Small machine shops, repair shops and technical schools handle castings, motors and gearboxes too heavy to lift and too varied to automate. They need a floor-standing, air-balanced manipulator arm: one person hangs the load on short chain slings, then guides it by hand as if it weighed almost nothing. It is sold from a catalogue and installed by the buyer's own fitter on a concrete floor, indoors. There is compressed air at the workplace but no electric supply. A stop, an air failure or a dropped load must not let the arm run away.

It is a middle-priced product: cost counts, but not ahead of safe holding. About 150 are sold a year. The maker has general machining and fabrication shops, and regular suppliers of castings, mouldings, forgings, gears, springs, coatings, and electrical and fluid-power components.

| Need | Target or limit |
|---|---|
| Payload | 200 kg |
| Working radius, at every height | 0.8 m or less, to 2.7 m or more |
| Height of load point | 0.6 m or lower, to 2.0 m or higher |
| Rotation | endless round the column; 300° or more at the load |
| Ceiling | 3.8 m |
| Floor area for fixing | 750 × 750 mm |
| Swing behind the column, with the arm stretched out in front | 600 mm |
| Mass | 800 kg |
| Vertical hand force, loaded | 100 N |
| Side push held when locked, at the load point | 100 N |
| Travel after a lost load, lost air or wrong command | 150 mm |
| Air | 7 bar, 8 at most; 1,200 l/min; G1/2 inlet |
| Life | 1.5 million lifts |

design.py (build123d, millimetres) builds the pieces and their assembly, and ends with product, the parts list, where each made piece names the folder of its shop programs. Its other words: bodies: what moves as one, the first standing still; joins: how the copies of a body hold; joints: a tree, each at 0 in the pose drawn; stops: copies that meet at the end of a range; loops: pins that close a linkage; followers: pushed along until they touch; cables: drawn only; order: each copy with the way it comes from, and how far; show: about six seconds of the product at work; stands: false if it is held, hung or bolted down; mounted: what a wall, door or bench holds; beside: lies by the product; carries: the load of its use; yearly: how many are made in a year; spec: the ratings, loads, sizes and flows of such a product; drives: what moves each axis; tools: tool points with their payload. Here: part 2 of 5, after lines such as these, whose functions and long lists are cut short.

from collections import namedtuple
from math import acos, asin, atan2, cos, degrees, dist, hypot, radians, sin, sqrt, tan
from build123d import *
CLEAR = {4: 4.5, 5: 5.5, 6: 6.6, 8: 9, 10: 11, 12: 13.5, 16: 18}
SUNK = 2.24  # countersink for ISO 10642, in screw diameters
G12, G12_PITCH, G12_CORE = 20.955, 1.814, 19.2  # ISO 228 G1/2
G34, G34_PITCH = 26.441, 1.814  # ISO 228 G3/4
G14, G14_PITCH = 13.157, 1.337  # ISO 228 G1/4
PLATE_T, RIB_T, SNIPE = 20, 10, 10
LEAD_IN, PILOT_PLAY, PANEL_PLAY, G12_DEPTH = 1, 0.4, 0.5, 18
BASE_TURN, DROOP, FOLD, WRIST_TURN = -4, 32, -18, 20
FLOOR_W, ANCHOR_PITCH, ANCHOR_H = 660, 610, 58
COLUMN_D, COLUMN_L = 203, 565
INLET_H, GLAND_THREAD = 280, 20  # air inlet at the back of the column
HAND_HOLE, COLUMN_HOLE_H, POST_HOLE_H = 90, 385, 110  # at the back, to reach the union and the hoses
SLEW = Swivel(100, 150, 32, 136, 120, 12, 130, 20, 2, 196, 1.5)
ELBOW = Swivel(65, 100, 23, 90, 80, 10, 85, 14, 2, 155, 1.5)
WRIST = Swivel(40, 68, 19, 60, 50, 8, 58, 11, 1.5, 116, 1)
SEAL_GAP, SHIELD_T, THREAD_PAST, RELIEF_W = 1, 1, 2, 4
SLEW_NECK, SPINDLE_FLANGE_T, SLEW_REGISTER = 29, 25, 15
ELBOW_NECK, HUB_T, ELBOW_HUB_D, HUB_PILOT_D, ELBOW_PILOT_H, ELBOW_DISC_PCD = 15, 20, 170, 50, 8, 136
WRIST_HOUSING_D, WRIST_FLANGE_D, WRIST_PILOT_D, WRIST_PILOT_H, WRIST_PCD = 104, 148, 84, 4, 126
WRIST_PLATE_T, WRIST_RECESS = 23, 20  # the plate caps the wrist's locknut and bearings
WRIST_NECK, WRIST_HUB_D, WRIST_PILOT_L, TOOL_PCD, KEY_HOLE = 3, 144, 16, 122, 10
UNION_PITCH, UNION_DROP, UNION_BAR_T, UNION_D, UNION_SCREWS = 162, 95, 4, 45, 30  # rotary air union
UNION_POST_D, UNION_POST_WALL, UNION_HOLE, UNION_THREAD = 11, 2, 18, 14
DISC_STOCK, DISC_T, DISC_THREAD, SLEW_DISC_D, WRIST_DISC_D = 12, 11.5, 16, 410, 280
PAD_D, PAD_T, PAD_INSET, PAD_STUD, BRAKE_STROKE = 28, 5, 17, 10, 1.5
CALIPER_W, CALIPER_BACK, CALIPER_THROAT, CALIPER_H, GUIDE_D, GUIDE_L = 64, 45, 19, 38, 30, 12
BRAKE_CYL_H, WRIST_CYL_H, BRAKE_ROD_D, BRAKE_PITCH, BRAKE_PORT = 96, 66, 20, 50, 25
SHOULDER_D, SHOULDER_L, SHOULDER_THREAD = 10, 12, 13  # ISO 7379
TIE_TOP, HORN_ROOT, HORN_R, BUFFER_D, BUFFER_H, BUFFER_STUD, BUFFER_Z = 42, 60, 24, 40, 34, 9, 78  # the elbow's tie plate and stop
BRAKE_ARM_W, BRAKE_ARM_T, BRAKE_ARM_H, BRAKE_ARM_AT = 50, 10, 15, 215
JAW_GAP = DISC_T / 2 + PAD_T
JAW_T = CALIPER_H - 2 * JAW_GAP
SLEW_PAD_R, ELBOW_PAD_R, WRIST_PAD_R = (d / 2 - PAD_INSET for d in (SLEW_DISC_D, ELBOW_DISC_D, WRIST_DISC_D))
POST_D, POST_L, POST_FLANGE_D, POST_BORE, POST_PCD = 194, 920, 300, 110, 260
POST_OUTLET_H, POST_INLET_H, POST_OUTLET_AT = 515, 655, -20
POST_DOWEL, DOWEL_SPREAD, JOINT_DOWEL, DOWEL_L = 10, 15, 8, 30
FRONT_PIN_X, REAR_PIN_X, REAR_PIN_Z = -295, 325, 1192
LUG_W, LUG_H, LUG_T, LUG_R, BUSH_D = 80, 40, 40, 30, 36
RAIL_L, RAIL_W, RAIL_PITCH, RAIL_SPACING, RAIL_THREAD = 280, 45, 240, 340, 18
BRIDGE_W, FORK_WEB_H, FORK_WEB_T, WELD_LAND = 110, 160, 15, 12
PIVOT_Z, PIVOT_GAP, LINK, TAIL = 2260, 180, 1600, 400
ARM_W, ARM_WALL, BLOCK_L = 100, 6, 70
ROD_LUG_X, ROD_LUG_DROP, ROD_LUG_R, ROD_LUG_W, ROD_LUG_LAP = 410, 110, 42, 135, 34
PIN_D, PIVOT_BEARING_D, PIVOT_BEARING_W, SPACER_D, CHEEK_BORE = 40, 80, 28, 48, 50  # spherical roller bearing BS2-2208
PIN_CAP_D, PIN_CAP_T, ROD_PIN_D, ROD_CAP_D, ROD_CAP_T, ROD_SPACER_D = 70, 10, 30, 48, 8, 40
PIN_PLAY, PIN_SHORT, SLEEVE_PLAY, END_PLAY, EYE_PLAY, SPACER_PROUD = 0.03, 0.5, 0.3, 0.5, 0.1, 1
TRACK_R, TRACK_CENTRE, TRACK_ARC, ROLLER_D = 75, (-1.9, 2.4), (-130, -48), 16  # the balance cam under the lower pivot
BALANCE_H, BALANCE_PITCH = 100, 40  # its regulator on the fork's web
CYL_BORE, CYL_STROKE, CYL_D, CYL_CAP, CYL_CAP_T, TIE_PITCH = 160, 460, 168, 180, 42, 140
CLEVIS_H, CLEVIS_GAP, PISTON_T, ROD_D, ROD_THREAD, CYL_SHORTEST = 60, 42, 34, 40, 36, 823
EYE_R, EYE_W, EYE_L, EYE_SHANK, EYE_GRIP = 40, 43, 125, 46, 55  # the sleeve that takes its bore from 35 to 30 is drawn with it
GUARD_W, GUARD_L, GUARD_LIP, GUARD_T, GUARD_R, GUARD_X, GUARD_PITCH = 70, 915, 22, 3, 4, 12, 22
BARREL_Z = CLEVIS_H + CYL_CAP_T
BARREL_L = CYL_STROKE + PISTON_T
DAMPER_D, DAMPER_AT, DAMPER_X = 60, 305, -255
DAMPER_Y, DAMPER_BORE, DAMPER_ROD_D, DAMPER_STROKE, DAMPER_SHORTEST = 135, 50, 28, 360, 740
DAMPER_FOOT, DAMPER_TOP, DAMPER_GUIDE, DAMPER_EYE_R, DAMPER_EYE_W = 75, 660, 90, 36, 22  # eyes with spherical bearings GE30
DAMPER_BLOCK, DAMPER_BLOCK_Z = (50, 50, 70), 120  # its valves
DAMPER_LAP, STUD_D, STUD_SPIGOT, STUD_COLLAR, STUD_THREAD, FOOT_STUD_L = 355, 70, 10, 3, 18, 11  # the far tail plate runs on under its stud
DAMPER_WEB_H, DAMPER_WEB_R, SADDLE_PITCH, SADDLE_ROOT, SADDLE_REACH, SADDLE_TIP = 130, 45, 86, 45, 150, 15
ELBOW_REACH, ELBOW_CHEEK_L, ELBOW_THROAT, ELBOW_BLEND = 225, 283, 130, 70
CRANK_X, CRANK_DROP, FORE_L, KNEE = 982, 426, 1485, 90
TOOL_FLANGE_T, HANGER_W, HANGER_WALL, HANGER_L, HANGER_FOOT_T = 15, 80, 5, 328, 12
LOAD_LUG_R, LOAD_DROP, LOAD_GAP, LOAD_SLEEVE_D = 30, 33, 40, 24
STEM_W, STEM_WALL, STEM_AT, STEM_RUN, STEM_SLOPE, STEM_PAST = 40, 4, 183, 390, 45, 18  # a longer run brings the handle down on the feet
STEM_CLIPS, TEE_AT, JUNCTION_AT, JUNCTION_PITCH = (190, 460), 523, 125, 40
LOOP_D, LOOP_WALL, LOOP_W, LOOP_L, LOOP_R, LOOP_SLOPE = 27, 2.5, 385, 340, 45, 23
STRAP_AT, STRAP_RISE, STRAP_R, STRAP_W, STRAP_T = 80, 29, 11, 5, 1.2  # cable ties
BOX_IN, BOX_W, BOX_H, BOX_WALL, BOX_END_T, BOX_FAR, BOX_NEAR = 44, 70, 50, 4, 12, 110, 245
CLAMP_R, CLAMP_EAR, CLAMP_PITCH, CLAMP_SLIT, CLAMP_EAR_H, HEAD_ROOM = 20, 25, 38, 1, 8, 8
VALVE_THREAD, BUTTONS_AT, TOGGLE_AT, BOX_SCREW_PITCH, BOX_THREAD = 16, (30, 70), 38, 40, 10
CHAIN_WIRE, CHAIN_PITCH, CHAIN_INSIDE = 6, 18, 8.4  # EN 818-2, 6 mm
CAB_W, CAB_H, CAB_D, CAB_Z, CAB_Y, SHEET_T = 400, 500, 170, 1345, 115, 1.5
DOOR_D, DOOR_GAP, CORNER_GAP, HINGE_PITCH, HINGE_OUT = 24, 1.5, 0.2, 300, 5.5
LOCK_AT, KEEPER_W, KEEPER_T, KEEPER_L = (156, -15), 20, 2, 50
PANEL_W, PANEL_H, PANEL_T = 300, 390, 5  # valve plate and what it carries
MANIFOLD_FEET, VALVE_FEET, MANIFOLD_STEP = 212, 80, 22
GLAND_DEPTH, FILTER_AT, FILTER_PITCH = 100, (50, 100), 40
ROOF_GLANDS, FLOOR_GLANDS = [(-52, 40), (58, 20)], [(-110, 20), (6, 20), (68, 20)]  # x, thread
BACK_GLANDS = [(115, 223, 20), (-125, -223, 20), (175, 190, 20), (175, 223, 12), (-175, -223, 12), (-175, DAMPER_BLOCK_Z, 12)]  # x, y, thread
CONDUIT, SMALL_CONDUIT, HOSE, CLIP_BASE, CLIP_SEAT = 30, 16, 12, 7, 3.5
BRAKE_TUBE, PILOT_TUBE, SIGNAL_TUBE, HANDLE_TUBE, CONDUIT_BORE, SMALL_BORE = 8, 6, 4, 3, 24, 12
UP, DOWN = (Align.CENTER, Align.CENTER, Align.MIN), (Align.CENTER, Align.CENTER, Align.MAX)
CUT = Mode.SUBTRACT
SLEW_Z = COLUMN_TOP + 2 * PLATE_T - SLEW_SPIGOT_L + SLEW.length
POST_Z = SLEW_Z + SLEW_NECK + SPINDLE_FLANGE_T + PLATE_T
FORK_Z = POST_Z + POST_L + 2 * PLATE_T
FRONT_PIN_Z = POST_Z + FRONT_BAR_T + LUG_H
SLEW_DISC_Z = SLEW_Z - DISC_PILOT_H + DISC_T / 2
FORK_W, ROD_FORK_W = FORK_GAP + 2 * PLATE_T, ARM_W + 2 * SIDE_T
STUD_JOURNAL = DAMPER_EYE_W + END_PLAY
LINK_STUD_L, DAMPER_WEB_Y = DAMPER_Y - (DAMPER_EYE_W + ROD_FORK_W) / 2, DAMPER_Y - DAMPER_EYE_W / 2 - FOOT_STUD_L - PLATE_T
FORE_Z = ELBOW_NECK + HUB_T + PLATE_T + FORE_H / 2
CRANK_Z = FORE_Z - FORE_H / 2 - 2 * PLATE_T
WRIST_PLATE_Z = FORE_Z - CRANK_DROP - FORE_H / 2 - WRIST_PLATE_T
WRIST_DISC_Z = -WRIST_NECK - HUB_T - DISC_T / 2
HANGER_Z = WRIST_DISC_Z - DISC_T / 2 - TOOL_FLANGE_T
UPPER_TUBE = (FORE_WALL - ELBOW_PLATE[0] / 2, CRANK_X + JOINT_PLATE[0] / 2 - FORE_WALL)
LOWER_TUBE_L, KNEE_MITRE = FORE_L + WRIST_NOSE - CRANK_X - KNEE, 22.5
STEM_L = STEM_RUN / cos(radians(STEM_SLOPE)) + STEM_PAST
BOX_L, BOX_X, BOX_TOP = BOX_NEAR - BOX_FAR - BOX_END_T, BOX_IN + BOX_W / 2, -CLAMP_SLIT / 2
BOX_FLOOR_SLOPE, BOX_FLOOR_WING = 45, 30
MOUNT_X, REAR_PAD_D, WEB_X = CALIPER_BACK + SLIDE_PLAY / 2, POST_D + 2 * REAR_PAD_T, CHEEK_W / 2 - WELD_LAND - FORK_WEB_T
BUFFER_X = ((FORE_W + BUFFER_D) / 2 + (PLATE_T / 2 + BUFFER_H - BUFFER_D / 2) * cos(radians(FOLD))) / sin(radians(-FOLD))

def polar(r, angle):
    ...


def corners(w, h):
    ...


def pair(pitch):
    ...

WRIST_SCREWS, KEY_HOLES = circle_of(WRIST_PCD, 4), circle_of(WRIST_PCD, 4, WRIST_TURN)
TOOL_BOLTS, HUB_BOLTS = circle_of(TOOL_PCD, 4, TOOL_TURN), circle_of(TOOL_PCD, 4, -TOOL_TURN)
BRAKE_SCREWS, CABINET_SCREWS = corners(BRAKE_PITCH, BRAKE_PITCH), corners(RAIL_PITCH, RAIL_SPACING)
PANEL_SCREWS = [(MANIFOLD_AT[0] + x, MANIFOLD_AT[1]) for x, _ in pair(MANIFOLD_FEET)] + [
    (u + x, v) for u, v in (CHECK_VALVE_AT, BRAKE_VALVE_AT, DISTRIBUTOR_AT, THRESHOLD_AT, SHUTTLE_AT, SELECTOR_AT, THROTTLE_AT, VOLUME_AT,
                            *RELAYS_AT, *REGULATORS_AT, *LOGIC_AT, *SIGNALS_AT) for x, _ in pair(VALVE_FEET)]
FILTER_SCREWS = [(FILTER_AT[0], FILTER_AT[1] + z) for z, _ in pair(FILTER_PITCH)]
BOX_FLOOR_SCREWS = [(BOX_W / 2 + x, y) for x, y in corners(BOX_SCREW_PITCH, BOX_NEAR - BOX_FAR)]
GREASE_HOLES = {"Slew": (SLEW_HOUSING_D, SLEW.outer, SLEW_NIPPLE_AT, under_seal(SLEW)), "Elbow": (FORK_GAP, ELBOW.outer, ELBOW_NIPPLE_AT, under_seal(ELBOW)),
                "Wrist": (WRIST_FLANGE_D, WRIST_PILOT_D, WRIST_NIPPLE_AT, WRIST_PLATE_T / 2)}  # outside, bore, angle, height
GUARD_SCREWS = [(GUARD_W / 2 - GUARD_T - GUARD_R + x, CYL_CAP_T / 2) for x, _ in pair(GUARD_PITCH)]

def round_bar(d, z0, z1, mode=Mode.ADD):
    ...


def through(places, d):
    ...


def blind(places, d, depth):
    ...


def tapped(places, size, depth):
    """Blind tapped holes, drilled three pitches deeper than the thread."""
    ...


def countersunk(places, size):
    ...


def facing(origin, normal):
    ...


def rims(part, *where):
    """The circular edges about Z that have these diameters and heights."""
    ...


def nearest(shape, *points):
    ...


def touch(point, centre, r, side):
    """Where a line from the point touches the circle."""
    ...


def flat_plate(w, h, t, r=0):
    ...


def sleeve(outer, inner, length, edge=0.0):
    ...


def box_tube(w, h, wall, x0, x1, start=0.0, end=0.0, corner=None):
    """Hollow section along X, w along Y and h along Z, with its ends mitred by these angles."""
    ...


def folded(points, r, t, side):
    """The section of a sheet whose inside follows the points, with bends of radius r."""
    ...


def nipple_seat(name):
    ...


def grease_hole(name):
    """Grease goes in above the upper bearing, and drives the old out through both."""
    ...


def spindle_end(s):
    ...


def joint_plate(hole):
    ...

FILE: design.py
def make_forearm_flange():
    return joint_plate(10)


def make_crank_flange():
    return joint_plate(CLEAR[10])


def make_wrist_plate():
    with BuildPart() as plate:
        round_bar(WRIST_FLANGE_D, 0, WRIST_PLATE_T)
        round_bar(WRIST_PILOT_D, 0, WRIST_RECESS, CUT)
        chamfer(rims(plate, (WRIST_PILOT_D, 0)), LEAD_IN / 2)
        through(WRIST_SCREWS, 8)
        grease_hole("Wrist")
    return plate.part


# ================================================================ hanger and handle
def make_tool_flange():
    with BuildPart() as flange:
        add(sleeve(WRIST_HUB_D, HUB_PILOT_D, TOOL_FLANGE_T))
        through(TOOL_BOLTS, CLEAR[10])
    return flange.part


def make_hanger_tube():
    with BuildPart() as tube:
        add(box_tube(HANGER_W, HANGER_W, HANGER_WALL, 0, HANGER_L))
        blind([(JUNCTION_AT, y, HANGER_W / 2) for y, _ in pair(JUNCTION_PITCH)], 5, HANGER_WALL)
    return tube.part


def make_hanger_foot():
    return flat_plate(HANGER_W, HANGER_W, HANGER_FOOT_T, 3)


def make_load_lug():
    with BuildPart() as lug:
        with BuildSketch():
            Rectangle(2 * LOAD_LUG_R, LOAD_DROP, align=(Align.CENTER, Align.MIN))
            Circle(LOAD_LUG_R)
        extrude(amount=PLATE_T)
        Hole(CLEAR[16] / 2)
    return lug.part


def make_load_sleeve():
    return sleeve(LOAD_SLEEVE_D, 16.5, LOAD_GAP - END_PLAY, LEAD_IN / 2)


def make_handle_stem():
    with BuildPart() as tube:
        add(box_tube(STEM_W, STEM_W, STEM_WALL, 0, STEM_L, -STEM_SLOPE))
        blind([facing((x, STEM_W / 2, 0), (0, 1, 0)) for x in (*STEM_CLIPS, TEE_AT)], 4, STEM_WALL)
    return tube.part


def make_stem_cap():
    return flat_plate(STEM_W - STEM_WALL, STEM_W - STEM_WALL, STEM_WALL, STEM_WALL)


def make_handle_loop():
    w, gap = LOOP_W / 2, STEM_W / 2
    with BuildPart() as loop:
        with BuildLine():
            FilletPolyline((gap, 0), (w, 0), (w, -LOOP_L), (-w, -LOOP_L), (-w, 0), (-gap, 0), radius=LOOP_R)
        with BuildSketch(Plane.YZ.offset(gap)):
            Circle(LOOP_D / 2)
            Circle(LOOP_D / 2 - LOOP_WALL, mode=CUT)
        sweep()
    return loop.part


def make_box_end():
    """End of a control box, with the lower half of its clamp; the handle tube lies at the origin."""
    top, far, foot = BOX_TOP, BOX_IN + BOX_W, BOX_TOP - BOX_H
    with BuildPart() as end:
        with BuildSketch() as outline:
            Polygon((-CLAMP_EAR, top), (-CLAMP_EAR, -CLAMP_R), (BOX_IN + foot + CLAMP_R, -CLAMP_R), (BOX_IN, foot), (far, foot), (far, top), align=None)
            fillet(nearest(outline, (-CLAMP_EAR, -CLAMP_R)), CLAMP_EAR_H)
            fillet(nearest(outline, (BOX_IN, foot)), SHEET_T)
            Circle(LOOP_D / 2, mode=CUT)
        extrude(amount=BOX_END_T)
        through([(BOX_X, top - BOX_H / 2)], VALVE_THREAD)
        tapped([facing((x, top, BOX_END_T / 2), (0, 1, 0)) for x, _ in pair(CLAMP_PITCH)], 4, BOX_THREAD)
        tapped([facing((BOX_X + x, foot, BOX_END_T / 2), (0, -1, 0)) for x, _ in pair(BOX_SCREW_PITCH)], 4, BOX_THREAD)
    return end.part


def make_clamp_cap():
    with BuildPart() as cap:
        with BuildSketch():
            Circle(CLAMP_R)
            Rectangle(CLAMP_PITCH - HEAD_ROOM, 2 * CLAMP_R, mode=Mode.INTERSECT)
            Rectangle(2 * CLAMP_EAR, 2 * CLAMP_EAR_H)
            Circle(LOOP_D / 2, mode=CUT)
            split(bisect_by=Plane.ZX.offset(CLAMP_SLIT / 2))
        extrude(amount=BOX_END_T)
        through([facing((x, CLAMP_EAR_H, BOX_END_T / 2), (0, 1, 0)) for x, _ in pair(CLAMP_PITCH)], CLEAR[4])
    return cap.part


def box_shell(valves):
    """A length of channel along X, its back on z = 0."""
    with BuildPart() as shell:
        with BuildSketch(Plane.YZ):
            Rectangle(BOX_W, BOX_H, align=(Align.CENTER, Align.MIN))
            with Locations((0, BOX_WALL)):
                Rectangle(BOX_W - 2 * BOX_WALL, BOX_H, align=(Align.CENTER, Align.MIN), mode=CUT)
        extrude(amount=BOX_L)
        through([(x, 0) for x in valves], VALVE_THREAD + PANEL_PLAY)
    return shell.part


def make_brake_box():
    return box_shell([TOGGLE_AT])


def make_load_box():
    return box_shell(BUTTONS_AT)


def make_box_floor():
    """The origin lies under the box's inner edge; the wing rises toward the handle tube."""
    wing = (-BOX_FLOOR_WING * cos(radians(BOX_FLOOR_SLOPE)), BOX_FLOOR_WING * sin(radians(BOX_FLOOR_SLOPE)))
    with BuildPart() as floor:
        extrude(Plane.XZ * folded([wing, (0, 0), (BOX_W, 0)], SHEET_T, SHEET_T, Side.RIGHT), BOX_L / 2 + BOX_END_T, both=True)
        through(BOX_FLOOR_SCREWS, CLEAR[4])
    return floor.part


# ================================================================ cabinet: X across, Y up, Z out of its back
def tray(depth):
    """A sheet with four flanges folded up; they meet corner to corner."""
    with BuildPart() as sheet:
        for plane, w, h in ((Plane.XZ, CAB_W, CAB_H), (Plane.YZ, CAB_H, CAB_W)):
            x = w / 2 - SHEET_T
            section = plane * folded([(-x, depth), (-x, SHEET_T), (x, SHEET_T), (x, depth)], SHEET_T, SHEET_T, Side.RIGHT)
            extrude(section, h / 2 - 2 * SHEET_T, both=True)
            with BuildSketch(plane):
                with Locations(*[(u, 2 * SHEET_T) for u, _ in pair(w - SHEET_T)]):
                    Rectangle(SHEET_T, depth - 2 * SHEET_T, align=(Align.CENTER, Align.MIN))
            extrude(amount=h / 2 - SHEET_T - CORNER_GAP, both=True)
    return sheet.part


def make_cabinet():
    with BuildPart() as cabinet:
        add(tray(CAB_D))
        through(CABINET_SCREWS, CLEAR[8])
        for side, glands in ((1, ROOF_GLANDS), (-1, FLOOR_GLANDS)):
            for x, thread in glands:
                blind([facing((x, side * CAB_H / 2, GLAND_DEPTH), (0, side, 0))], thread + PANEL_PLAY, SHEET_T)
        for x, y, thread in BACK_GLANDS:
            through([(x, y)], thread + PANEL_PLAY)
        blind([facing((CAB_W / 2, y, z), (1, 0, 0)) for y, z in FILTER_SCREWS], CLEAR[6], SHEET_T)
    return cabinet.part


def make_door():
    with BuildPart() as door:
        add(tray(DOOR_D))
        through([(-LOCK_AT[0], LOCK_AT[1])], GLAND_THREAD + PANEL_PLAY)
    return door.part


def make_keeper():
    with BuildPart() as angle:
        with BuildSketch():
            Rectangle(KEEPER_W, KEEPER_T, align=Align.MIN)
            Rectangle(KEEPER_T, KEEPER_W, align=Align.MIN)
        extrude(amount=KEEPER_L)
    return angle.part


def make_valve_plate():
    with BuildPart() as plate:
        add(flat_plate(PANEL_W, PANEL_H, PANEL_T, 5))
        through(CABINET_SCREWS, CLEAR[8])
        through(PANEL_SCREWS, 4)
    return plate.part


# ================================================================ bought: fasteners
CAP_HEAD, ACROSS_FLATS = {4: 7, 5: 8.5, 6: 10, 8: 13, 10: 16, 12: 18, 16: 24}, {4: 3, 5: 4, 6: 5, 8: 6, 10: 8, 12: 10, 16: 14}
Screw = namedtuple("Screw", "standard d length")
# The screws of pins, brakes, stops, discs and flanges are 12.9 or 10.9, torqued, and go in with medium thread lock.
SCREWS = {
    "Foot screw": Screw("ISO4762", 16, 40), "Jacking screw": Screw("ISO4762", 12, 50), "Column bolt": Screw("ISO4017", 16, 60),
    "Spindle bolt": Screw("ISO4762", 16, 60), "Flange bolt": Screw("ISO4762", 16, 60), "Load bolt": Screw("ISO4762", 16, 110),
    "Screw M10": Screw("ISO4762", 10, 35), "Tool screw": Screw("ISO4762", 10, 40), "Stop screw": Screw("ISO4762", 10, 12),
    "Wrist screw": Screw("ISO4762", 8, 35), "Slew disc screw": Screw("ISO4762", 8, 25), "Caliper screw": Screw("ISO4762", 8, 25),
    "Screw M8": Screw("ISO4762", 8, 20), "Guard screw": Screw("ISO4762", 8, 16),
    "Brake screw": Screw("ISO4762", 6, 110), "Wrist brake screw": Screw("ISO4762", 6, 80), "Union post screw": Screw("ISO4762", 6, 110),
    "Regulator screw": Screw("ISO4762", 6, 25), "Filter screw": Screw("ISO4762", 6, 12),
    "Screw M5": Screw("ISO4762", 5, 12), "Cover screw": Screw("ISO4762", 5, 10), "Clamp screw": Screw("ISO4762", 4, 16), "Screw M4": Screw("ISO4762", 4, 8),
    "Pivot screw": Screw("ISO10642", 10, 25), "Cylinder pin screw": Screw("ISO10642", 8, 20), "Disc screw": Screw("ISO10642", 6, 20),
    "Clip screw": Screw("ISO10642", 4, 10),
}


def hexagon(flats, z0, z1, mode=Mode.ADD):
    with BuildSketch(Plane.XY.offset(z0)) as outline:
        RegularPolygon(flats / 2, 6, major_radius=False)
    extrude(outline.sketch, z1 - z0, mode=mode)


def make_screw(name):
    standard, d, length = SCREWS[name]
    with BuildPart() as screw:
        round_bar(d, -length, 0)
        chamfer(rims(screw, (d, -length)), 0.5)
        if standard == "ISO4762":
            round_bar(CAP_HEAD[d], 0, d)
            chamfer(rims(screw, (CAP_HEAD[d], d)), d / 10)
            hexagon(ACROSS_FLATS[d], d / 2, d, CUT)
        elif standard == "ISO4017":
            hexagon(1.5 * d, 0, 0.625 * d)
        else:
            Cone(d / 2, SUNK * d / 2, (SUNK - 1) * d / 2, align=DOWN)
            hexagon(0.6 * d, -0.4 * d, 0, CUT)
    return screw.part


def make_shoulder_screw():
    with BuildPart() as screw:
        round_bar(8, -SHOULDER_L - SHOULDER_THREAD, -SHOULDER_L)
        round_bar(SHOULDER_D, -SHOULDER_L, 0)
        round_bar(16, 0, 7)
        chamfer(rims(screw, (16, 7), (8, -SHOULDER_L - SHOULDER_THREAD)), 0.5)
        hexagon(5, 3, 7, CUT)
    return screw.part


def make_dowel(d):
    with BuildPart() as dowel:
        round_bar(d, 0, DOWEL_L)
        chamfer(dowel.edges().filter_by(GeomType.CIRCLE), d / 10)
    return dowel.part


def make_nut(d, flats, h, collar=0.0):
    with BuildPart() as nut:
        hexagon(flats, 0, h)
        if collar:
            round_bar(0.9 * flats, h, h + collar)
        Hole(d / 2)
    return nut.part


def make_anchor():
    # A bonded anchor M16 x 190, 130 deep in the concrete; only what stands above the floor is drawn
    with BuildPart() as stud:
        round_bar(16, -ANCHOR_H, 0)
        chamfer(rims(stud, (16, 0)), LEAD_IN)
    return stud.part


# ================================================================ bought: bearings and seals
def race(s, z):
    """Radius of the rollers' outer track, at a height above the cone's back face."""
    return s.bore / 2 + (s.outer - s.bore) / 2 * (0.85 - 0.3 * z / s.width)


def make_cone(s):
    with BuildPart() as cone:
        with BuildSketch(Plane.XZ):
            Polygon((s.bore / 2, 0), (race(s, 0), 0), (race(s, s.width - 1), s.width - 1), (s.bore / 2, s.width - 1), align=None)
        revolve(axis=Axis.Z)
        chamfer(rims(cone, (s.bore, 0)), s.fillet + 0.1)
    return cone.part


def make_cup(s):
    z, play = s.width / 4, 0.04
    with BuildPart() as cup:
        with BuildSketch(Plane.XZ):
            Polygon((race(s, z) + play, z), (s.outer / 2, z), (s.outer / 2, s.width), (race(s, s.width) + play, s.width), align=None)
        revolve(axis=Axis.Z)
    return cup.part


def make_seal(s):
    with BuildPart() as seal:
        round_bar(s.outer, -s.seal_t, 0)
        Hole(s.seal / 2)
        with BuildSketch(Plane.XY.offset(-s.seal_t)):
            Circle(s.outer / 2 - 2.5)
            Circle(s.seal / 2 + 2.5, mode=CUT)
        extrude(amount=s.seal_t - 2.5, mode=CUT)
    return seal.part


def make_shield(s):
    """The locknut clamps it on the cone; its rim runs on the face of the cup."""
    rim, lip = s.outer - 1, SHIELD_T + s.width / 4
    with BuildPart() as ring:
        add(sleeve(rim, s.bore + 0.2, lip))
        round_bar(rim - 2 * SHIELD_T, SHIELD_T, lip, CUT)
    return ring.part


def make_locknut(s):
    with BuildPart() as nut:
        round_bar(s.nut, -s.nut_t, -2)
        round_bar(s.nut - 8, -2, 0)
        Hole(s.bore / 2)
        with PolarLocations(s.nut / 2, 4):
            Box(6, 7, 2 * s.nut_t, mode=CUT)
    return nut.part


NIPPLE_STUD = 5.5


def make_grease_nipple():
    """DIN 71412 A"""
    with BuildPart() as nipple:
        round_bar(6, -NIPPLE_STUD, 0)
        hexagon(7, 0, 3)
        round_bar(4.5, 3, 6)
        round_bar(6.5, 6, 10)
        chamfer(rims(nipple, (6.5, 10)), 1.5)
    return nipple.part


def make_pivot_ring(inner):
    track = PIN_D + 12
    return sleeve(track, PIN_D, PIVOT_BEARING_W) if inner else sleeve(PIVOT_BEARING_D, track + 0.08, PIVOT_BEARING_W)


# ================================================================ bought: the cylinders, with the foot pin at the origin
CYL_TOP = BARREL_Z + BARREL_L + CYL_CAP_T
PORTS = (CLEVIS_H + CYL_CAP_T / 2, CYL_TOP - CYL_CAP_T / 2)
TIE_RODS, ROD_END = corners(TIE_PITCH, TIE_PITCH), CYL_SHORTEST - EYE_L + EYE_GRIP
GUARD_TAPS = [(GUARD_X + x, CYL_CAP / 2, CYL_TOP - CYL_CAP_T + y) for x, y in GUARD_SCREWS]
PORT_DEPTH, LOCK_RING_T, TIE_D, TIE_DEPTH, TIE_NUT_H, CUSHION_D, CUSHION_L = 16, 12, 16, 24, 14, 10, 14


def cylinder_cap(z, port, barrel_end):
    with BuildPart() as cap:
        with Locations((0, 0, z)):
            add(flat_plate(CYL_CAP, CYL_CAP, CYL_CAP_T, 16))
        blind([facing((CYL_CAP / 2, 0, port), (1, 0, 0))], G34, PORT_DEPTH)
        blind([facing((CYL_CAP / 2, 0, port), (1, 0, 0))], 14, 40)
        blind([facing((CYL_CAP / 2 - 34, 0, barrel_end), (0, 0, barrel_end - port))], 12, CYL_CAP_T / 2)
        blind([facing((0, -CYL_CAP / 2, port), (0, -1, 0))], CUSHION_D, CUSHION_L + 2)
    return cap.part


def make_cylinder_foot():
    # The foot cap and its clevis are drawn as one
    left, right = (-TIE_PITCH / 2, CLEVIS_H), (TIE_PITCH / 2, CLEVIS_H)
    with BuildPart() as foot:
        with BuildSketch(Plane.XZ):
            Polygon(left, touch(left, (0, 0), LUG_R, 1), touch(right, (0, 0), LUG_R, -1), right, align=None)
            Circle(LUG_R)
            Circle(ROD_PIN_D / 2, mode=CUT)
        extrude(amount=ROD_FORK_W / 2, both=True)
        Box(CYL_CAP, CLEVIS_GAP, 2 * CLEVIS_H, mode=CUT)
        add(cylinder_cap(CLEVIS_H, PORTS[0], BARREL_Z))
        blind([(x, y, BARREL_Z) for x, y in TIE_RODS], TIE_D, TIE_DEPTH + 3)
    return foot.part


def make_cylinder_head():
    with BuildPart() as head:
        add(cylinder_cap(CYL_TOP - CYL_CAP_T, PORTS[1], CYL_TOP - CYL_CAP_T))
        round_bar(90, CYL_TOP, CYL_TOP + 8)
        round_bar(60, CYL_TOP, CYL_TOP + 28)
        round_bar(ROD_D + 0.08, CYL_TOP - CYL_CAP_T, CYL_TOP + 28, CUT)
        blind([(x, y, CYL_TOP) for x, y in TIE_RODS], TIE_D + 0.2, CYL_CAP_T)
        blind([facing(p, (0, 1, 0)) for p in GUARD_TAPS], 8, 16)
    return head.part


def make_tie_rod():
    with BuildPart() as rod:
        round_bar(TIE_D, BARREL_Z - TIE_DEPTH, CYL_TOP + TIE_NUT_H)
    return rod.part


def make_cushion_screw():
    with BuildPart() as screw:
        round_bar(CUSHION_D, -CUSHION_L, 0)
        round_bar(CUSHION_D + 4, 0, 2)
        hexagon(4, -2, 2, CUT)
    return screw.part


def make_piston_rod():
    thread = ROD_END - EYE_GRIP - LOCK_RING_T - 5
    with BuildPart() as rod:
        round_bar(CYL_BORE - 0.08, BARREL_Z, BARREL_Z + PISTON_T)
        round_bar(ROD_D, BARREL_Z, thread)
        round_bar(ROD_THREAD, thread, ROD_END)
    return rod.part


def make_rod_eye():
    with BuildPart() as eye:
        round_bar(EYE_SHANK, -EYE_L, -EYE_R - 6)
        with Locations((0, 0, -EYE_R)):
            Box(EYE_SHANK - 10, 26, 20)
        Cylinder(EYE_R, 28, rotation=(90, 0, 0))
        Cylinder(ROD_SPACER_D / 2 + 2, EYE_W, rotation=(90, 0, 0))
        Cylinder(ROD_PIN_D / 2 + 0.02, EYE_W, rotation=(90, 0, 0), mode=CUT)
        round_bar(ROD_THREAD, -EYE_L, EYE_GRIP + 6 - EYE_L, CUT)
    return eye.part


# ================================================================ bought: the locking damper, with its foot pin at the origin
DAMPER_FLOOR = DAMPER_TOP - DAMPER_GUIDE - DAMPER_STROKE - PISTON_T
DAMPER_PILOT = (DAMPER_BLOCK[0] / 2 + 14, DAMPER_BORE / 2 + DAMPER_BLOCK[1] / 2, DAMPER_BLOCK_Z)


def damper_eye(z):
    # Its spherical bearing is drawn as one with it
    with Locations(Pos(0, 0, z) * Rot(90, 0, 0)):
        Cylinder(DAMPER_EYE_R, DAMPER_EYE_W - 3)
        Cylinder(BUSH_D / 2, DAMPER_EYE_W)
        Cylinder(ROD_PIN_D / 2 + 0.02, DAMPER_EYE_W, mode=CUT)


def make_damper_barrel():
    """The oil passes from end to end through the pipe and the valves at its back; the room for the rod's volume lies under the bore."""
    with BuildPart() as barrel:
        Box(DAMPER_EYE_R, DAMPER_EYE_W - 3, DAMPER_FOOT, align=UP)
        damper_eye(0)
        round_bar(DAMPER_BORE, DAMPER_FOOT, DAMPER_TOP)
        round_bar(DAMPER_D, DAMPER_FOOT + 5, DAMPER_TOP - 5)
        with Locations((0, *DAMPER_PILOT[1:])):
            Box(*DAMPER_BLOCK)
            Cylinder(6, DAMPER_PILOT[0], rotation=(0, 90, 0), align=UP)
        with Locations((0, DAMPER_D / 2 + 8, 0)):
            round_bar(20, DAMPER_BLOCK_Z, DAMPER_TOP - DAMPER_GUIDE / 2)
        round_bar(DAMPER_BORE, DAMPER_FLOOR, DAMPER_TOP - DAMPER_GUIDE, CUT)
        round_bar(DAMPER_ROD_D + 0.08, DAMPER_FLOOR, DAMPER_TOP, CUT)
    return barrel.part


def make_damper_rod():
    with BuildPart() as rod:
        round_bar(DAMPER_BORE - 0.08, DAMPER_FLOOR, DAMPER_FLOOR + PISTON_T)
        round_bar(DAMPER_ROD_D, DAMPER_FLOOR, DAMPER_SHORTEST - DAMPER_WEB_R)
        with Locations((0, 0, DAMPER_SHORTEST)):
            Box(DAMPER_EYE_R, DAMPER_EYE_W - 3, DAMPER_FOOT, align=DOWN)
        damper_eye(DAMPER_SHORTEST)
    return rod.part


# ================================================================ bought: air parts; a thread points to -z
FUSE_H, BLOCKING_PORT_H = 6, 16


def make_air_fuse():
    with BuildPart() as fuse:
        round_bar(G34, -12, 0)
        hexagon(32, 0, FUSE_H)
        round_bar(G12, FUSE_H - 12, FUSE_H, CUT)
        Hole(12 / 2)
    return fuse.part


def make_blocking_valve():
    """The hose comes in at +Y and the pilot at -Y; the cylinder has no other way out."""
    with BuildPart() as valve:
        round_bar(G12, -10, 0)
        round_bar(30, 0, 28)
        round_bar(8, 0, 31)  # the bleed button
        with Locations((0, 0, BLOCKING_PORT_H)):
            Cylinder(10, 30, rotation=(-90, 0, 0), align=UP)
            Cylinder(6, 22, rotation=(90, 0, 0), align=UP)
    return valve.part


def make_silencer():
    with BuildPart() as silencer:
        round_bar(G34, -12, 0)
        hexagon(30, 0, 4)
        round_bar(26, 4, 7)
    return silencer.part


PISTON_TIP, FITTING_H, FITTING_LEG = JAW_T - BRAKE_STROKE, 18, 28


def make_brake_cylinder(h):
    """It hangs under z = 0, with its port at +X."""
    with BuildPart() as body:
        with Locations((0, 0, -h)):
            add(flat_plate(CALIPER_W, CALIPER_W, h, 5))
        round_bar(BRAKE_PITCH, 10 - h, -12, CUT)
        round_bar(BRAKE_ROD_D + 0.08, -12, 0, CUT)
        blind([facing((CALIPER_W / 2, 0, -BRAKE_PORT), (1, 0, 0))], G14, 10)
        through(BRAKE_SCREWS, CLEAR[6])
    return body.part


def make_brake_piston(h):
    with BuildPart() as piston:
        round_bar(BRAKE_PITCH - 0.08, 10 - h, -17)
        round_bar(BRAKE_ROD_D, -17, PISTON_TIP)
        round_bar(10, PISTON_TIP - PAD_STUD - 3, PISTON_TIP, CUT)
    return piston.part


def make_brake_fitting():
    """A swivel elbow; the hose goes in at +X."""
    with BuildPart() as fitting:
        round_bar(G14, -6, 0)
        hexagon(19, 0, 6)
        round_bar(21, 6, FITTING_H + 11)
        with Locations((0, 0, FITTING_H)):
            Cylinder(10, FITTING_LEG, rotation=(0, 90, 0), align=UP)
    return fitting.part

def make_buffer():
    with BuildPart() as buffer:
        round_bar(BUFFER_D, 0, BUFFER_H - BUFFER_D / 2)
        with Locations((0, 0, BUFFER_H - BUFFER_D / 2)):
            Sphere(BUFFER_D / 2, arc_size1=0, align=None)
        round_bar(8, -BUFFER_STUD, 0)
    return buffer.part


def make_brake_pad():
    with BuildPart() as pad:
        round_bar(PAD_D, 0, PAD_T)
        Box(24, PAD_D, PAD_T, align=UP, mode=Mode.INTERSECT)  # spanner flats
        round_bar(10, -PAD_STUD, 0)
    return pad.part


UNION_L = UNION_DROP + SLEW.length + spindle_end(SLEW)


def make_union_rotor():
    with BuildPart() as rotor:
        round_bar(G12, 0, 12)
        hexagon(27, -12, 0)
        round_bar(20, -50, -12)
        Hole(6)
    return rotor.part


def make_union_stator():
    with BuildPart() as stator:
        round_bar(UNION_D, -UNION_L, -12.1)
        round_bar(UNION_HOLE - 1, -UNION_L - 16, -UNION_L)
        round_bar(20.08, -50.1, 0, CUT)
        Hole(HOSE / 2)
        blind([facing((x, y, -UNION_L), (0, 0, -1)) for x, y in pair(UNION_SCREWS)], 5, 12)
    return stator.part


def make_hose_fitting():
    with BuildPart() as fitting:
        round_bar(G12, -12, 0)
        hexagon(24, 0, 8)
        round_bar(20, 8, 22)
        Hole(HOSE / 2)
    return fitting.part


def make_air_inlet():
    with BuildPart() as inlet:
        round_bar(GLAND_THREAD, -16, 0)
        hexagon(30, 0, 24)
        Hole(HOSE / 2)
        round_bar(G12, 9, 24, CUT)
    return inlet.part


GLAND_NECK, GLAND_BORE = 10, {12: PILOT_TUBE, 20: HOSE, 40: CONDUIT}


def make_gland(thread):
    with BuildPart() as gland:
        round_bar(thread, -GLAND_NECK, 0)
        hexagon(thread + 3, 0, 5)
        round_bar(thread + 2, 5, 0.8 * thread)
        chamfer(rims(gland, (thread + 2, 0.8 * thread)), 2)
        Hole(GLAND_BORE[thread] / 2 + 0.25)
    return gland.part


FITTING_SEAT = 5


def make_conduit_fitting():
    with BuildPart() as fitting:
        round_bar(VALVE_THREAD, -GLAND_NECK, 0)
        hexagon(22, 0, FITTING_SEAT)
        round_bar(21, FITTING_SEAT, 16)
        Hole(SMALL_BORE / 2)
        round_bar(SMALL_CONDUIT + 0.5, FITTING_SEAT, 16, CUT)
    return fitting.part


def make_clip(d):
    """Holds a conduit of that size along X."""
    with BuildPart() as clip:
        with BuildSketch(Plane.YZ):
            with Locations((0, CLIP_BASE + d / 2)):
                Circle(d / 2 + 2.5)
                Rectangle(14, d / 2 + CLIP_BASE, align=(Align.CENTER, Align.MAX))
                Circle(d / 2 + 0.2, mode=CUT)
                Rectangle(0.75 * d, d, align=(Align.CENTER, Align.MIN), mode=CUT)
        extrude(amount=8, both=True)
        round_bar(SUNK * 4, CLIP_SEAT, CLIP_BASE + d / 2, CUT)
        countersunk([(0, 0, CLIP_SEAT)], 4)
    return clip.part


def make_cable_tie():
    """Binds a small conduit over the handle tube, which lies along X."""
    slant = degrees(asin((LOOP_D / 2 - STRAP_R) / STRAP_RISE))
    (x0, y0), (x1, y1) = polar(LOOP_D / 2, slant), polar(STRAP_R, slant)
    with BuildSketch(Plane.YZ) as bundle:
        Polygon((x0, y0), (x1, STRAP_RISE + y1), (-x1, STRAP_RISE + y1), (-x0, y0), align=None)
        Circle(LOOP_D / 2)
        with Locations((0, STRAP_RISE)):
            Circle(STRAP_R)
    with BuildPart() as tie:
        extrude(offset(bundle.sketch, STRAP_T, mode=Mode.PRIVATE), STRAP_W / 2, both=True)
        with Locations((0, 0, STRAP_RISE + STRAP_R)):
            Box(STRAP_W + 2, 6, 5, align=UP)
        extrude(bundle.sketch, STRAP_W, both=True, mode=CUT)
    return tie.part


JUNCTION, JUNCTION_WAY, TEE, TEE_WAY = (72, 40, 40), 22, (26, 50, 28), CLIP_BASE + SMALL_CONDUIT / 2
JUNCTION_MOUTH = facing((JUNCTION_PITCH / 2 + 2, -2, JUNCTION_WAY), (0.7, 0.3, 0.65))


def make_junction():
    with BuildPart() as box:
        Box(*JUNCTION, align=UP)
        fillet(box.edges().filter_by(Axis.X), 6)
        seats = [(x, 0, JUNCTION[2]) for x, _ in pair(JUNCTION_PITCH)]
        blind(seats, 10, JUNCTION[2] - 7)
        blind(seats, CLEAR[5], JUNCTION[2])
        with Locations(JUNCTION_MOUTH):
            Cylinder(CONDUIT / 2 + 0.25, CONDUIT, align=UP, mode=CUT)
        blind([facing((JUNCTION[0] / 2, 0, JUNCTION_WAY), (1, 0, 0))], CONDUIT_BORE, JUNCTION[0] / 2 + SMALL_BORE)
        blind([facing((0, -JUNCTION[1] / 2, JUNCTION_WAY), (0, -1, 0))], SMALL_CONDUIT + 6, JUNCTION[1] / 2)
    return box.part


def make_tee():
    with BuildPart() as tee:
        Box(*TEE, align=UP)
        fillet(tee.edges().filter_by(Axis.Y), 5)
        round_bar(SUNK * 4, CLIP_SEAT, TEE[2], CUT)
        countersunk([(0, 0, CLIP_SEAT)], 4)
        mouths_at = [facing((x * TEE[0] / 2, y * TEE[1] / 2, TEE_WAY), (x, y, 0)) for x, y in ((-1, 0), (0, -1), (0, 1))]
        blind(mouths_at, SMALL_CONDUIT + 0.5, FITTING_SEAT)
        through(mouths_at[1:2], SMALL_BORE)
        blind(mouths_at[:1], SMALL_BORE + 2, (TEE[0] + SMALL_BORE + 2) / 2)
    return tee.part


VALVE_NECK, VALVE_W, VALVE_L, VALVE_PORT, BARB_D, BARB_L, BARB_STUD = 14, 20, 23, 18, 7, 10, 4
CHOKE_D = 0.4  # in the stud of each tee, between the stop line and a signal valve's inlet


def make_panel_valve():
    """A miniature valve with a port on each side; it vents through its stem."""
    with BuildPart() as valve:
        hexagon(VALVE_W, -VALVE_L, 0)
        round_bar(VALVE_THREAD, 0, VALVE_NECK)
        blind([facing((0, side * VALVE_W / 2, -VALVE_PORT), (0, side, 0)) for side in (-1, 1)], 5, BARB_STUD + 2)
    return valve.part


def make_barb(ways):
    """A swivel fitting with a barb at +X (an elbow), or at both sides (a tee)."""
    with BuildPart() as fitting:
        round_bar(5, -BARB_STUD, 0)
        hexagon(BARB_D, 0, BARB_D)
        with Locations(*[Pos(0, 0, BARB_D / 2) * Rot(0, 90 * way, 0) for way in ways]):
            Cylinder(HANDLE_TUBE / 2, BARB_L, align=UP)
    return fitting.part


def make_valve_button():
    with BuildPart() as button:
        round_bar(13.5, VALVE_NECK, VALVE_NECK + 5)
        fillet(rims(button, (13.5, VALVE_NECK + 5)), 2)
    return button.part


def make_valve_lever():
    with BuildPart() as lever:
        round_bar(10, VALVE_NECK, VALVE_NECK + 3)
        round_bar(5, VALVE_NECK, VALVE_NECK + 20)
        fillet(rims(lever, (5, VALVE_NECK + 20)), 2)
    return lever.part


VALVE_FOOT_T, PORT_H = 4, 34
MANIFOLD_PORTS = {k: ((k - 4) * MANIFOLD_STEP, 0) for k in range(9)}
SIGNAL_PORTS = {k: ((k - 1.5) * 17, 0) for k in range(4)}
DISTRIBUTOR_PORTS = dict(enumerate(corners(40, 24)))
CHECK_PORTS = {"inlet": (-20, -12), "outlet": (20, 12), "tank": (-20, 12)}
THRESHOLD_PORTS = {"inlet": (20, -12), "outlet": (-20, -12), "pilot": (-20, 12)}
PILOT_PORTS = {"common": (-20, -12), "resting": (-20, 12), "piloted": (20, -12), "pilot": (20, 12)}  # common is open to one of the next two
LOGIC_PORTS = {"outlet": (-24, 0), "inlet": (0, 0), "pilot": (24, 0)}
SHUTTLE_PORTS = {"hold": (-24, 0), "outlet": (0, 0), "start": (24, 0)}
SELECTOR_PORTS = {"load": (-20, -12), "empty": (20, -12), "common": (0, 0), "to load": (-20, 12), "to empty": (20, 12)}
THROTTLE_PORTS = {"inlet": (-25, 0), "outlet": (25, 0)}
VOLUME_PORTS = {"inlet": (26, -13), "outlet": (-26, -13)}
REGULATOR_PORTS = {"inlet": (0, 27), "outlet": (0, -27)}
RELAY_PORTS = {"inlet": (-18, 48), "outlet": (18, -48), "pilot": (18, 48)}


def valve_block(ports, w=62, length=44, feet=VALVE_FEET):
    """A valve on its foot, with push-in ports that face the door."""
    with BuildPart() as valve:
        Box(feet + 12, 20, VALVE_FOOT_T, align=UP)
        Box(w, length, PORT_H - 12, align=UP)
        with Locations(*ports.values()):
            Cylinder(8, PORT_H, align=UP)
        through(pair(feet), CLEAR[4])
    return valve.part


def make_manifold():
    return valve_block(MANIFOLD_PORTS, MANIFOLD_FEET - 20, 30, MANIFOLD_FEET)


def slim_block(ports):
    return valve_block(ports, 70, 22)


def make_throttle():
    with BuildPart() as valve:
        add(slim_block(THROTTLE_PORTS))
        with Locations(*pair(16)):
            round_bar(10, 0, 42)
    return valve.part


def make_pilot_volume():
    with BuildPart() as volume:
        add(valve_block(VOLUME_PORTS, 70))
        round_bar(40, 0, 105)
    return volume.part


def make_regulator():
    with BuildPart() as valve:
        add(valve_block(REGULATOR_PORTS, 36, 71))
        Box(36, 36, 44, align=UP)
        round_bar(32, 0, 68)
        round_bar(26, 0, 90)
    return valve.part


def make_relay():
    with BuildPart() as valve:
        add(valve_block(RELAY_PORTS, 64, 116))
        Box(64, 64, 76, align=UP)
    return valve.part


BALANCE_PORTS = [(0, y, -50) for y, _ in pair(14)]


def make_balance_regulator():
    """Its plunger stands on the Z axis and its bracket reaches the fork's web; the knob trims it."""
    with BuildPart() as valve:
        with Locations((0, 0, -5)):
            Box(50, 50, 70)
        round_bar(22, 0, 38)
        Box(WEB_X, BALANCE_PITCH + 14, 24, align=(Align.MIN, Align.CENTER, Align.CENTER))
        Cylinder(15, 50, rotation=(0, -90, 0), align=UP)
        with Locations(*BALANCE_PORTS):
            Cylinder(5, 12, align=UP)
        round_bar(10.08, 5, 38, CUT)
        blind([facing((WEB_X, y, 0), (1, 0, 0)) for y, _ in pair(BALANCE_PITCH)], 6, 14)
    return valve.part


def make_balance_plunger():
    """The origin lies in the middle of its roller, which is drawn fast with it"""
    with BuildPart() as plunger:
        Cylinder(ROLLER_D / 2, 8, rotation=(90, 0, 0))
        with Locations((0, 0, -4)):
            Box(10, 14, 14)
        round_bar(10, -45, -10)
    return plunger.part


FILTER_OUT, FILTER_W = 47, 54


def make_filter():
    """Its mounting face lies on x = 0."""
    with BuildPart() as unit:
        Box(FILTER_OUT, FILTER_W, 24, align=(Align.MIN, Align.CENTER, Align.CENTER))
        with Locations((FILTER_OUT, 0, 0)):
            Box(FILTER_W, FILTER_W, 80)
            round_bar(50, -125, 0)
            round_bar(12, -140, 0)
            round_bar(52, 0, 64)
            round_bar(44, 0, 98)
        with Locations((FILTER_OUT + 14, -FILTER_W / 2 - 11, -20)):
            Box(20, 22, 40)
        blind([facing((0, y, 0), (-1, 0, 0)) for y, _ in pair(FILTER_PITCH)], 6, 14)
    return unit.part


def make_gauge():
    with BuildPart() as gauge:
        round_bar(14, 0, 14)
        round_bar(40, 14, 38)
    return gauge.part


TANK_D, TANK_L, TANK_FOOT_T = 170, 460, 8  # behind the post


def make_reservoir():
    """Its feet lie on y = 0."""
    with BuildPart() as tank:
        with Locations((0, TANK_D / 2 + TANK_FOOT_T, 0)):
            Cylinder(TANK_D / 2, TANK_L)
        fillet(tank.edges().filter_by(GeomType.CIRCLE), 42)
        with Locations((0, TANK_D / 2 + TANK_FOOT_T, 0)):
            round_bar(18, -TANK_L / 2 - 25, 0)
            with Locations((-30, 0, 0)):
                round_bar(20, -TANK_L / 2 - 15, 0)
        with Locations(*[(0, 0, z) for z, _ in pair(RAIL_SPACING)]):
            Box(RAIL_L, TANK_FOOT_T, 30, align=(Align.CENTER, Align.MIN, Align.CENTER))
            Box(90, 30, 24, align=(Align.CENTER, Align.MIN, Align.CENTER))
        blind([facing((x, TANK_FOOT_T, z), (0, 1, 0)) for x, z in CABINET_SCREWS], CLEAR[8], TANK_FOOT_T)
    return tank.part


# ================================================================ bought: hinges, lock and slings
HINGE_CLIP_Z = 30.5


def hinge_half(upper):
    """A weld-on hinge along Z; the flags lie toward +X, the fixed one behind and the door's in front."""
    with BuildPart() as half:
        round_bar(10, *((0, 30) if upper else (-30, 0)))
        with Locations((HINGE_OUT - 1.5, -10 if upper else 10, 15 if upper else -15)):
            Box(3, 17, 30)
        if upper:
            Hole(6.08 / 2)
        else:
            round_bar(6, 0, HINGE_CLIP_Z)
            round_bar(4, 0, HINGE_CLIP_Z + 1)
            round_bar(6, HINGE_CLIP_Z + 0.74, HINGE_CLIP_Z + 2.5)
    return half.part


def make_hinge_clip():
    """DIN 6799; it opens toward +X."""
    with BuildPart() as clip:
        add(sleeve(9, 4, 0.7))
        Box(9, 3.4, 2, align=(Align.MIN, Align.CENTER, Align.CENTER), mode=CUT)
    return clip.part


LOCK_L, CAM_T, LOCK_PLAY = DOOR_D + DOOR_GAP + KEEPER_T, 3, 0.25


def make_lock_housing():
    with BuildPart() as lock:
        with BuildSketch():
            with Locations((0, 12)):
                SlotOverall(82, 28, rotation=90)
        extrude(amount=4)
        round_bar(GLAND_THREAD, LOCK_PLAY - LOCK_L, 0)
        Hole(5.04)
    return lock.part


def make_lock_handle():
    with BuildPart() as handle:
        with BuildSketch(Plane.XY.offset(4.1)):
            with Locations((0, 19)):
                SlotOverall(56, 18, rotation=90)
        extrude(amount=4)
        round_bar(10, -LOCK_L, 5)
        with Locations((0, 0, -LOCK_L)):
            Box(7, 7, CAM_T - 0.2, align=DOWN)
        round_bar(4, -LOCK_L - CAM_T, 8 - LOCK_L, CUT)
    return handle.part


def make_lock_cam():
    with BuildPart() as cam:
        with BuildSketch():
            with Locations((12, 0)):
                SlotOverall(44, 18)
            Rectangle(7.1, 7.1, mode=CUT)
        extrude(amount=-CAM_T)
    return cam.part


def make_oval(wire, length, width):
    """A welded link that hangs in the XZ plane from the origin."""
    with BuildPart() as link:
        with BuildLine(Plane.XZ) as path:
            r = (width + wire) / 2
            top, bottom = CenterArc((0, -width / 2), r, 0, 180), CenterArc((0, width / 2 - length), r, 180, 180)
            Line(top @ 1, bottom @ 0)
            Line(bottom @ 1, top @ 0)
        with BuildSketch(Plane.XY.offset(-width / 2)):
            with Locations((r, 0)):
                Circle(wire / 2)
        sweep()
    return link.part


HOOK_SEAT, HOOK_R, HOOK_T, CHAIN_W, LINK_SEAT = 80, 24, 15, CHAIN_INSIDE + 2 * CHAIN_WIRE, 0.2


def make_chain(count):
    """It hangs from a ring in the XZ plane; each link is bedded in the one above."""
    link = make_oval(CHAIN_WIRE, CHAIN_PITCH - LINK_SEAT, CHAIN_INSIDE)
    with BuildPart() as chain:
        with Locations(*[Pos(0, 0, -k * CHAIN_PITCH) * Rot(0, 0, 90 * (1 - k % 2)) for k in range(count)]):
            add(link)
    return chain.part


def make_hook():
    with BuildPart() as hook:
        with BuildLine(Plane.XZ) as spine:
            bowl = CenterArc((0, -HOOK_SEAT), HOOK_R, 25, -235)
            TangentArc(bowl @ 1, (-2, -24), tangent=bowl % 1)
        with BuildSketch(Plane(spine.wire() @ 0, z_dir=spine.wire() % 0)):
            Circle(HOOK_T / 2)
        sweep()
        with Locations((0, 0, -24)):
            Box(22, CHAIN_W, 14)
        with Locations((0, 0, -8)):
            Torus(11.5, 3.5, rotation=(90, 0, 0))
        with BuildSketch(Plane.XZ):  # the latch
            Polygon((5, -27), (8, -27), (20, -73), (17, -73), align=None)
        extrude(amount=4, both=True)
    return hook.part


# ================================================================ where the links stand
HERE, FLIP, ACROSS = Location(), Rot(180, 0, 0), Rot(90, 0, 0)


def upright(y, t):
    """Stands a plate in the XZ plane, its middle at y."""
    return Pos(0, y + t / 2, 0) * ACROSS


def hanging(y, t):
    return Pos(0, y - t / 2, 0) * Rot(-90, 0, 0)


def at(frame, places, z=0.0):
    return [frame * Pos(x, y, z) for x, y in places]


def around(frame, count, start):
    return [frame * Rot(0, 0, start + 360 * k / count) for k in range(count)]


def spot(frame, *point):
    return [round(v, 3) for v in (frame * Pos(*point or (0, 0, 0))).position]


def heading(frame, *way):
    return [round(v, 6) for v in ((frame * Pos(*way)).position - frame.position).normalized()]


def both_ends(axles, z):
    return [axle * side * Pos(0, 0, z) for axle in axles for side in (HERE, FLIP)]


def cylinder_frame(foot, eye, shortest=CYL_SHORTEST):
    (x0, _, z0), (x1, _, z1) = spot(foot), spot(eye)
    return foot * Rot(0, degrees(atan2(x1 - x0, z1 - z0)), 0), hypot(x1 - x0, z1 - z0) - shortest


def barb_on(valve, side, swivel):
    """In the port on that side of a panel valve, swivelled about the valve's Y axis."""
    return valve * Pos(0, side * VALVE_W / 2, -VALVE_PORT) * Rot(0, swivel, 0) * Rot(-90 * side, 0, 0)


def roller_height(angle):
    """Of the roller under the balance cam, with the links so far above level."""
    x, _, z = spot(Pos(0, 0, PIVOT_Z - PIVOT_GAP) * Rot(0, angle, 0), TRACK_CENTRE[0], 0, TRACK_CENTRE[1])
    return z - sqrt((TRACK_R + ROLLER_D / 2)**2 - x**2)


BASE = Rot(0, 0, BASE_TURN)
UPPER, LOWER = (Pos(0, 0, z) * Rot(0, -DROOP, 0) for z in (PIVOT_Z, PIVOT_Z - PIVOT_GAP))
HEAD_PIVOT = Pos(*spot(UPPER, -LINK, 0, 0))
ELBOW_AT = HEAD_PIVOT * Pos(-ELBOW_REACH, 0, ARM_W / 2)
FORE = ELBOW_AT * Rot(0, 0, FOLD)
WRIST_PLATE = FORE * Pos(FORE_L, 0, WRIST_PLATE_Z)
WRIST_AT = WRIST_PLATE * Pos(0, 0, WRIST_PILOT_H - WRIST.length)
WRIST_SEAL = WRIST_AT * Pos(0, 0, WRIST.seal_t)  # its lip points down, so that spent grease and water pass out
HANGER = WRIST_AT * Rot(0, 0, WRIST_TURN)
SLEW_AT = Pos(0, 0, SLEW_Z)
SWIVELS = [("Slew", SLEW, BASE * SLEW_AT, SLEW_AT), ("Elbow", ELBOW, ELBOW_AT, FORE), ("Wrist", WRIST, WRIST_AT * FLIP, HANGER * FLIP)]
NIPPLES = [frame * nipple_seat(name) for name, frame in zip(GREASE_HOLES, (BASE * SLEW_AT, ELBOW_AT, WRIST_PLATE))]

PIVOTS = [link * Pos(x, 0, 0) * ACROSS for x in (0, -LINK) for link in (UPPER, LOWER)]
PIVOT_CAPS = [p * side * Pos(0, 0, FORK_W / 2 + proud) for p in PIVOTS for side, proud in ((HERE, SPACER_PROUD), (FLIP, 0))]
EYES = [UPPER * Pos(TAIL, 0, 0), LOWER * Pos(-ROD_LUG_X, 0, -ROD_LUG_DROP)]
FEET = [Pos(REAR_PIN_X, 0, REAR_PIN_Z), Pos(FRONT_PIN_X, 0, FRONT_PIN_Z)]
(REAR, REAR_OUT), (FRONT, FRONT_OUT) = map(cylinder_frame, FEET, EYES)
CYLINDERS, RODS = [REAR, FRONT], [REAR * Pos(0, 0, REAR_OUT), FRONT * Pos(0, 0, FRONT_OUT)]
ROD_PINS = [place * ACROSS for place in EYES + FEET]
DAMPER_PIN, DAMPER_EYE = Pos(DAMPER_X, DAMPER_Y, CAB_Z), UPPER * Pos(-DAMPER_AT, DAMPER_Y, 0)
DAMPER, DAMPER_OUT = cylinder_frame(DAMPER_PIN, DAMPER_EYE, DAMPER_SHORTEST)
DAMPER_WEB = Pos(DAMPER_X, DAMPER_WEB_Y + PLATE_T, CAB_Z)
LINK_STUD, FOOT_STUD = (seat * Rot(-90, 0, 0) for seat in (UPPER * Pos(-DAMPER_AT, ROD_FORK_W / 2, 0), DAMPER_WEB))
ROD_CAPS = [*both_ends(ROD_PINS, ROD_FORK_W / 2), FOOT_STUD * Pos(0, 0, FOOT_STUD_L + STUD_JOURNAL), LINK_STUD * Pos(0, 0, LINK_STUD_L + STUD_JOURNAL)]
SIDE_PORT = Rot(0, 90, 0)
WORK_PORTS = [REAR * Pos(CYL_CAP / 2, 0, PORTS[1]) * SIDE_PORT * Rot(0, 0, 90), FRONT * Pos(CYL_CAP / 2, 0, PORTS[0]) * SIDE_PORT * Rot(0, 0, 180)]
BLOCKING = [port * Pos(0, 0, FUSE_H) for port in WORK_PORTS]
IDLE_PORTS = [REAR * Pos(CYL_CAP / 2, 0, PORTS[0]) * SIDE_PORT, FRONT * Pos(CYL_CAP / 2, 0, PORTS[1]) * SIDE_PORT]

BALANCE, ROLLER = Pos(0, 0, FORK_Z + BALANCE_H), Pos(0, 0, roller_height(-DROOP))
FORK_WEB = Pos(0, 0, FORK_Z + FORK_WEB_H / 2) * Plane.YZ.offset(WEB_X).location

TOWARD_ARM, BRAKE_ARM = Rot(0, 0, 180), WRIST_AT * Rot(0, 0, BRAKE_ARM_AT)
CALIPERS = [TOWARD_ARM * Pos(SLEW_PAD_R, 0, SLEW_DISC_Z), ELBOW_AT * Pos(ELBOW_PAD_R, 0, ELBOW_NECK - DISC_T / 2), BRAKE_ARM * Pos(WRIST_PAD_R, 0, WRIST_DISC_Z)]
BRAKES = [c * Pos(0, 0, -JAW_GAP - JAW_T) * Rot(0, 0, turn) for c, turn in zip(CALIPERS, (0, 90, 0))]
BRAKE_FITTINGS = [b * Pos(CALIPER_W / 2, 0, -BRAKE_PORT) * SIDE_PORT * Rot(0, 0, swivel) for b, swivel in zip(BRAKES, (90, 0, -100))]
MOUNTS = [c * Plane.YZ.offset(MOUNT_X).location for c in CALIPERS]
BUFFERS = both_ends([ELBOW_AT * Pos(BUFFER_X, 0, BUFFER_Z) * ACROSS], PLATE_T / 2)
UNION = SLEW_AT * Pos(0, 0, spindle_end(SLEW))
UNION_BAR = BASE * UNION * Pos(0, 0, -UNION_L) * FLIP
INLET = BASE * Pos(0, COLUMN_D / 2, 2 * PLATE_T + INLET_H) * Rot(-90, 0, 0)
POST = Pos(0, 0, POST_Z) * Rot(0, 0, POST_OUTLET_AT)
POST_GLANDS = [POST * Pos(POST_D / 2, 0, z) * SIDE_PORT for z in (POST_OUTLET_H, POST_INLET_H)]
COVERS = [(BASE * Pos(0, 0, 2 * PLATE_T + COLUMN_HOLE_H), COLUMN_D), (POST * Pos(0, 0, POST_HOLE_H), POST_D)]
SPINDLE_TOP = Pos(0, 0, POST_Z - PLATE_T + SLEW_REGISTER)

CRANK = FORE * Pos(CRANK_X, 0, CRANK_Z) * Rot(0, 90, 0) * ACROSS
CORNER = FORE * Pos(CRANK_X, 0, FORE_Z - CRANK_DROP)
WRIST_TUBE = CORNER * Pos(KNEE, 0, 0) * ACROSS
NOSES = [FORE * Pos(UPPER_TUBE[0], 0, FORE_Z) * TOWARD_ARM, FORE * Pos(UPPER_TUBE[1], 0, FORE_Z), CORNER * Pos(KNEE + LOWER_TUBE_L, 0, 0)]
STEM = HANGER * Pos(0, -HANGER_W / 2, HANGER_Z - STEM_AT) * Rot(0, 0, -90) * Rot(0, STEM_SLOPE, 0)
LOOP = HANGER * Pos(0, -HANGER_W / 2 - STEM_RUN, HANGER_Z - STEM_AT - STEM_RUN * tan(radians(STEM_SLOPE))) * Rot(LOOP_SLOPE, 0, 0)
GRIPS = [LOOP * Pos(side * LOOP_W / 2, -(BOX_FAR + BOX_NEAR) / 2, 0) * Rot(0, 0, turn) for side, turn in ((-1, 0), (1, 180))]
BOX_ENDS = [grip * upright(y, BOX_END_T) for grip in GRIPS for y, _ in pair(BOX_NEAR - BOX_FAR)]
BOX_FLOORS = [grip * Pos(BOX_IN, 0, BOX_TOP - BOX_H) for grip in GRIPS]
BOXES = [LOOP * Pos(side * (LOOP_W / 2 - BOX_X), -BOX_FAR - BOX_END_T / 2, BOX_TOP) * Rot(0, 0, -90) for side in (-1, 1)]
TOP_VALVES = [BOXES[0] * Pos(TOGGLE_AT, 0, -BOX_WALL), *[BOXES[1] * Pos(x, 0, -BOX_WALL) for x in BUTTONS_AT]]
START_VALVE, STOP_VALVE = (box * Pos(BOX_L, 0, -BOX_H / 2) * SIDE_PORT * Rot(0, 0, turn) for box, turn in zip(BOXES, (-90, 0)))
TEES = {"toggle": barb_on(TOP_VALVES[0], 1, 0), "load": barb_on(TOP_VALVES[1], 1, 0), "empty": barb_on(TOP_VALVES[2], 1, 0), "start": barb_on(START_VALVE, 1, 0)}
ELBOWS = {"toggle": barb_on(TOP_VALVES[0], -1, 180), "load": barb_on(TOP_VALVES[1], -1, 180), "empty": barb_on(TOP_VALVES[2], -1, 150),
          "start": barb_on(START_VALVE, -1, 90), "stop in": barb_on(STOP_VALVE, -1, 55), "stop out": barb_on(STOP_VALVE, 1, 90)}
BOX_GLANDS = [box * Pos(-BOX_END_T, 0, -BOX_H / 2) * Rot(0, -90, 0) for box in BOXES]
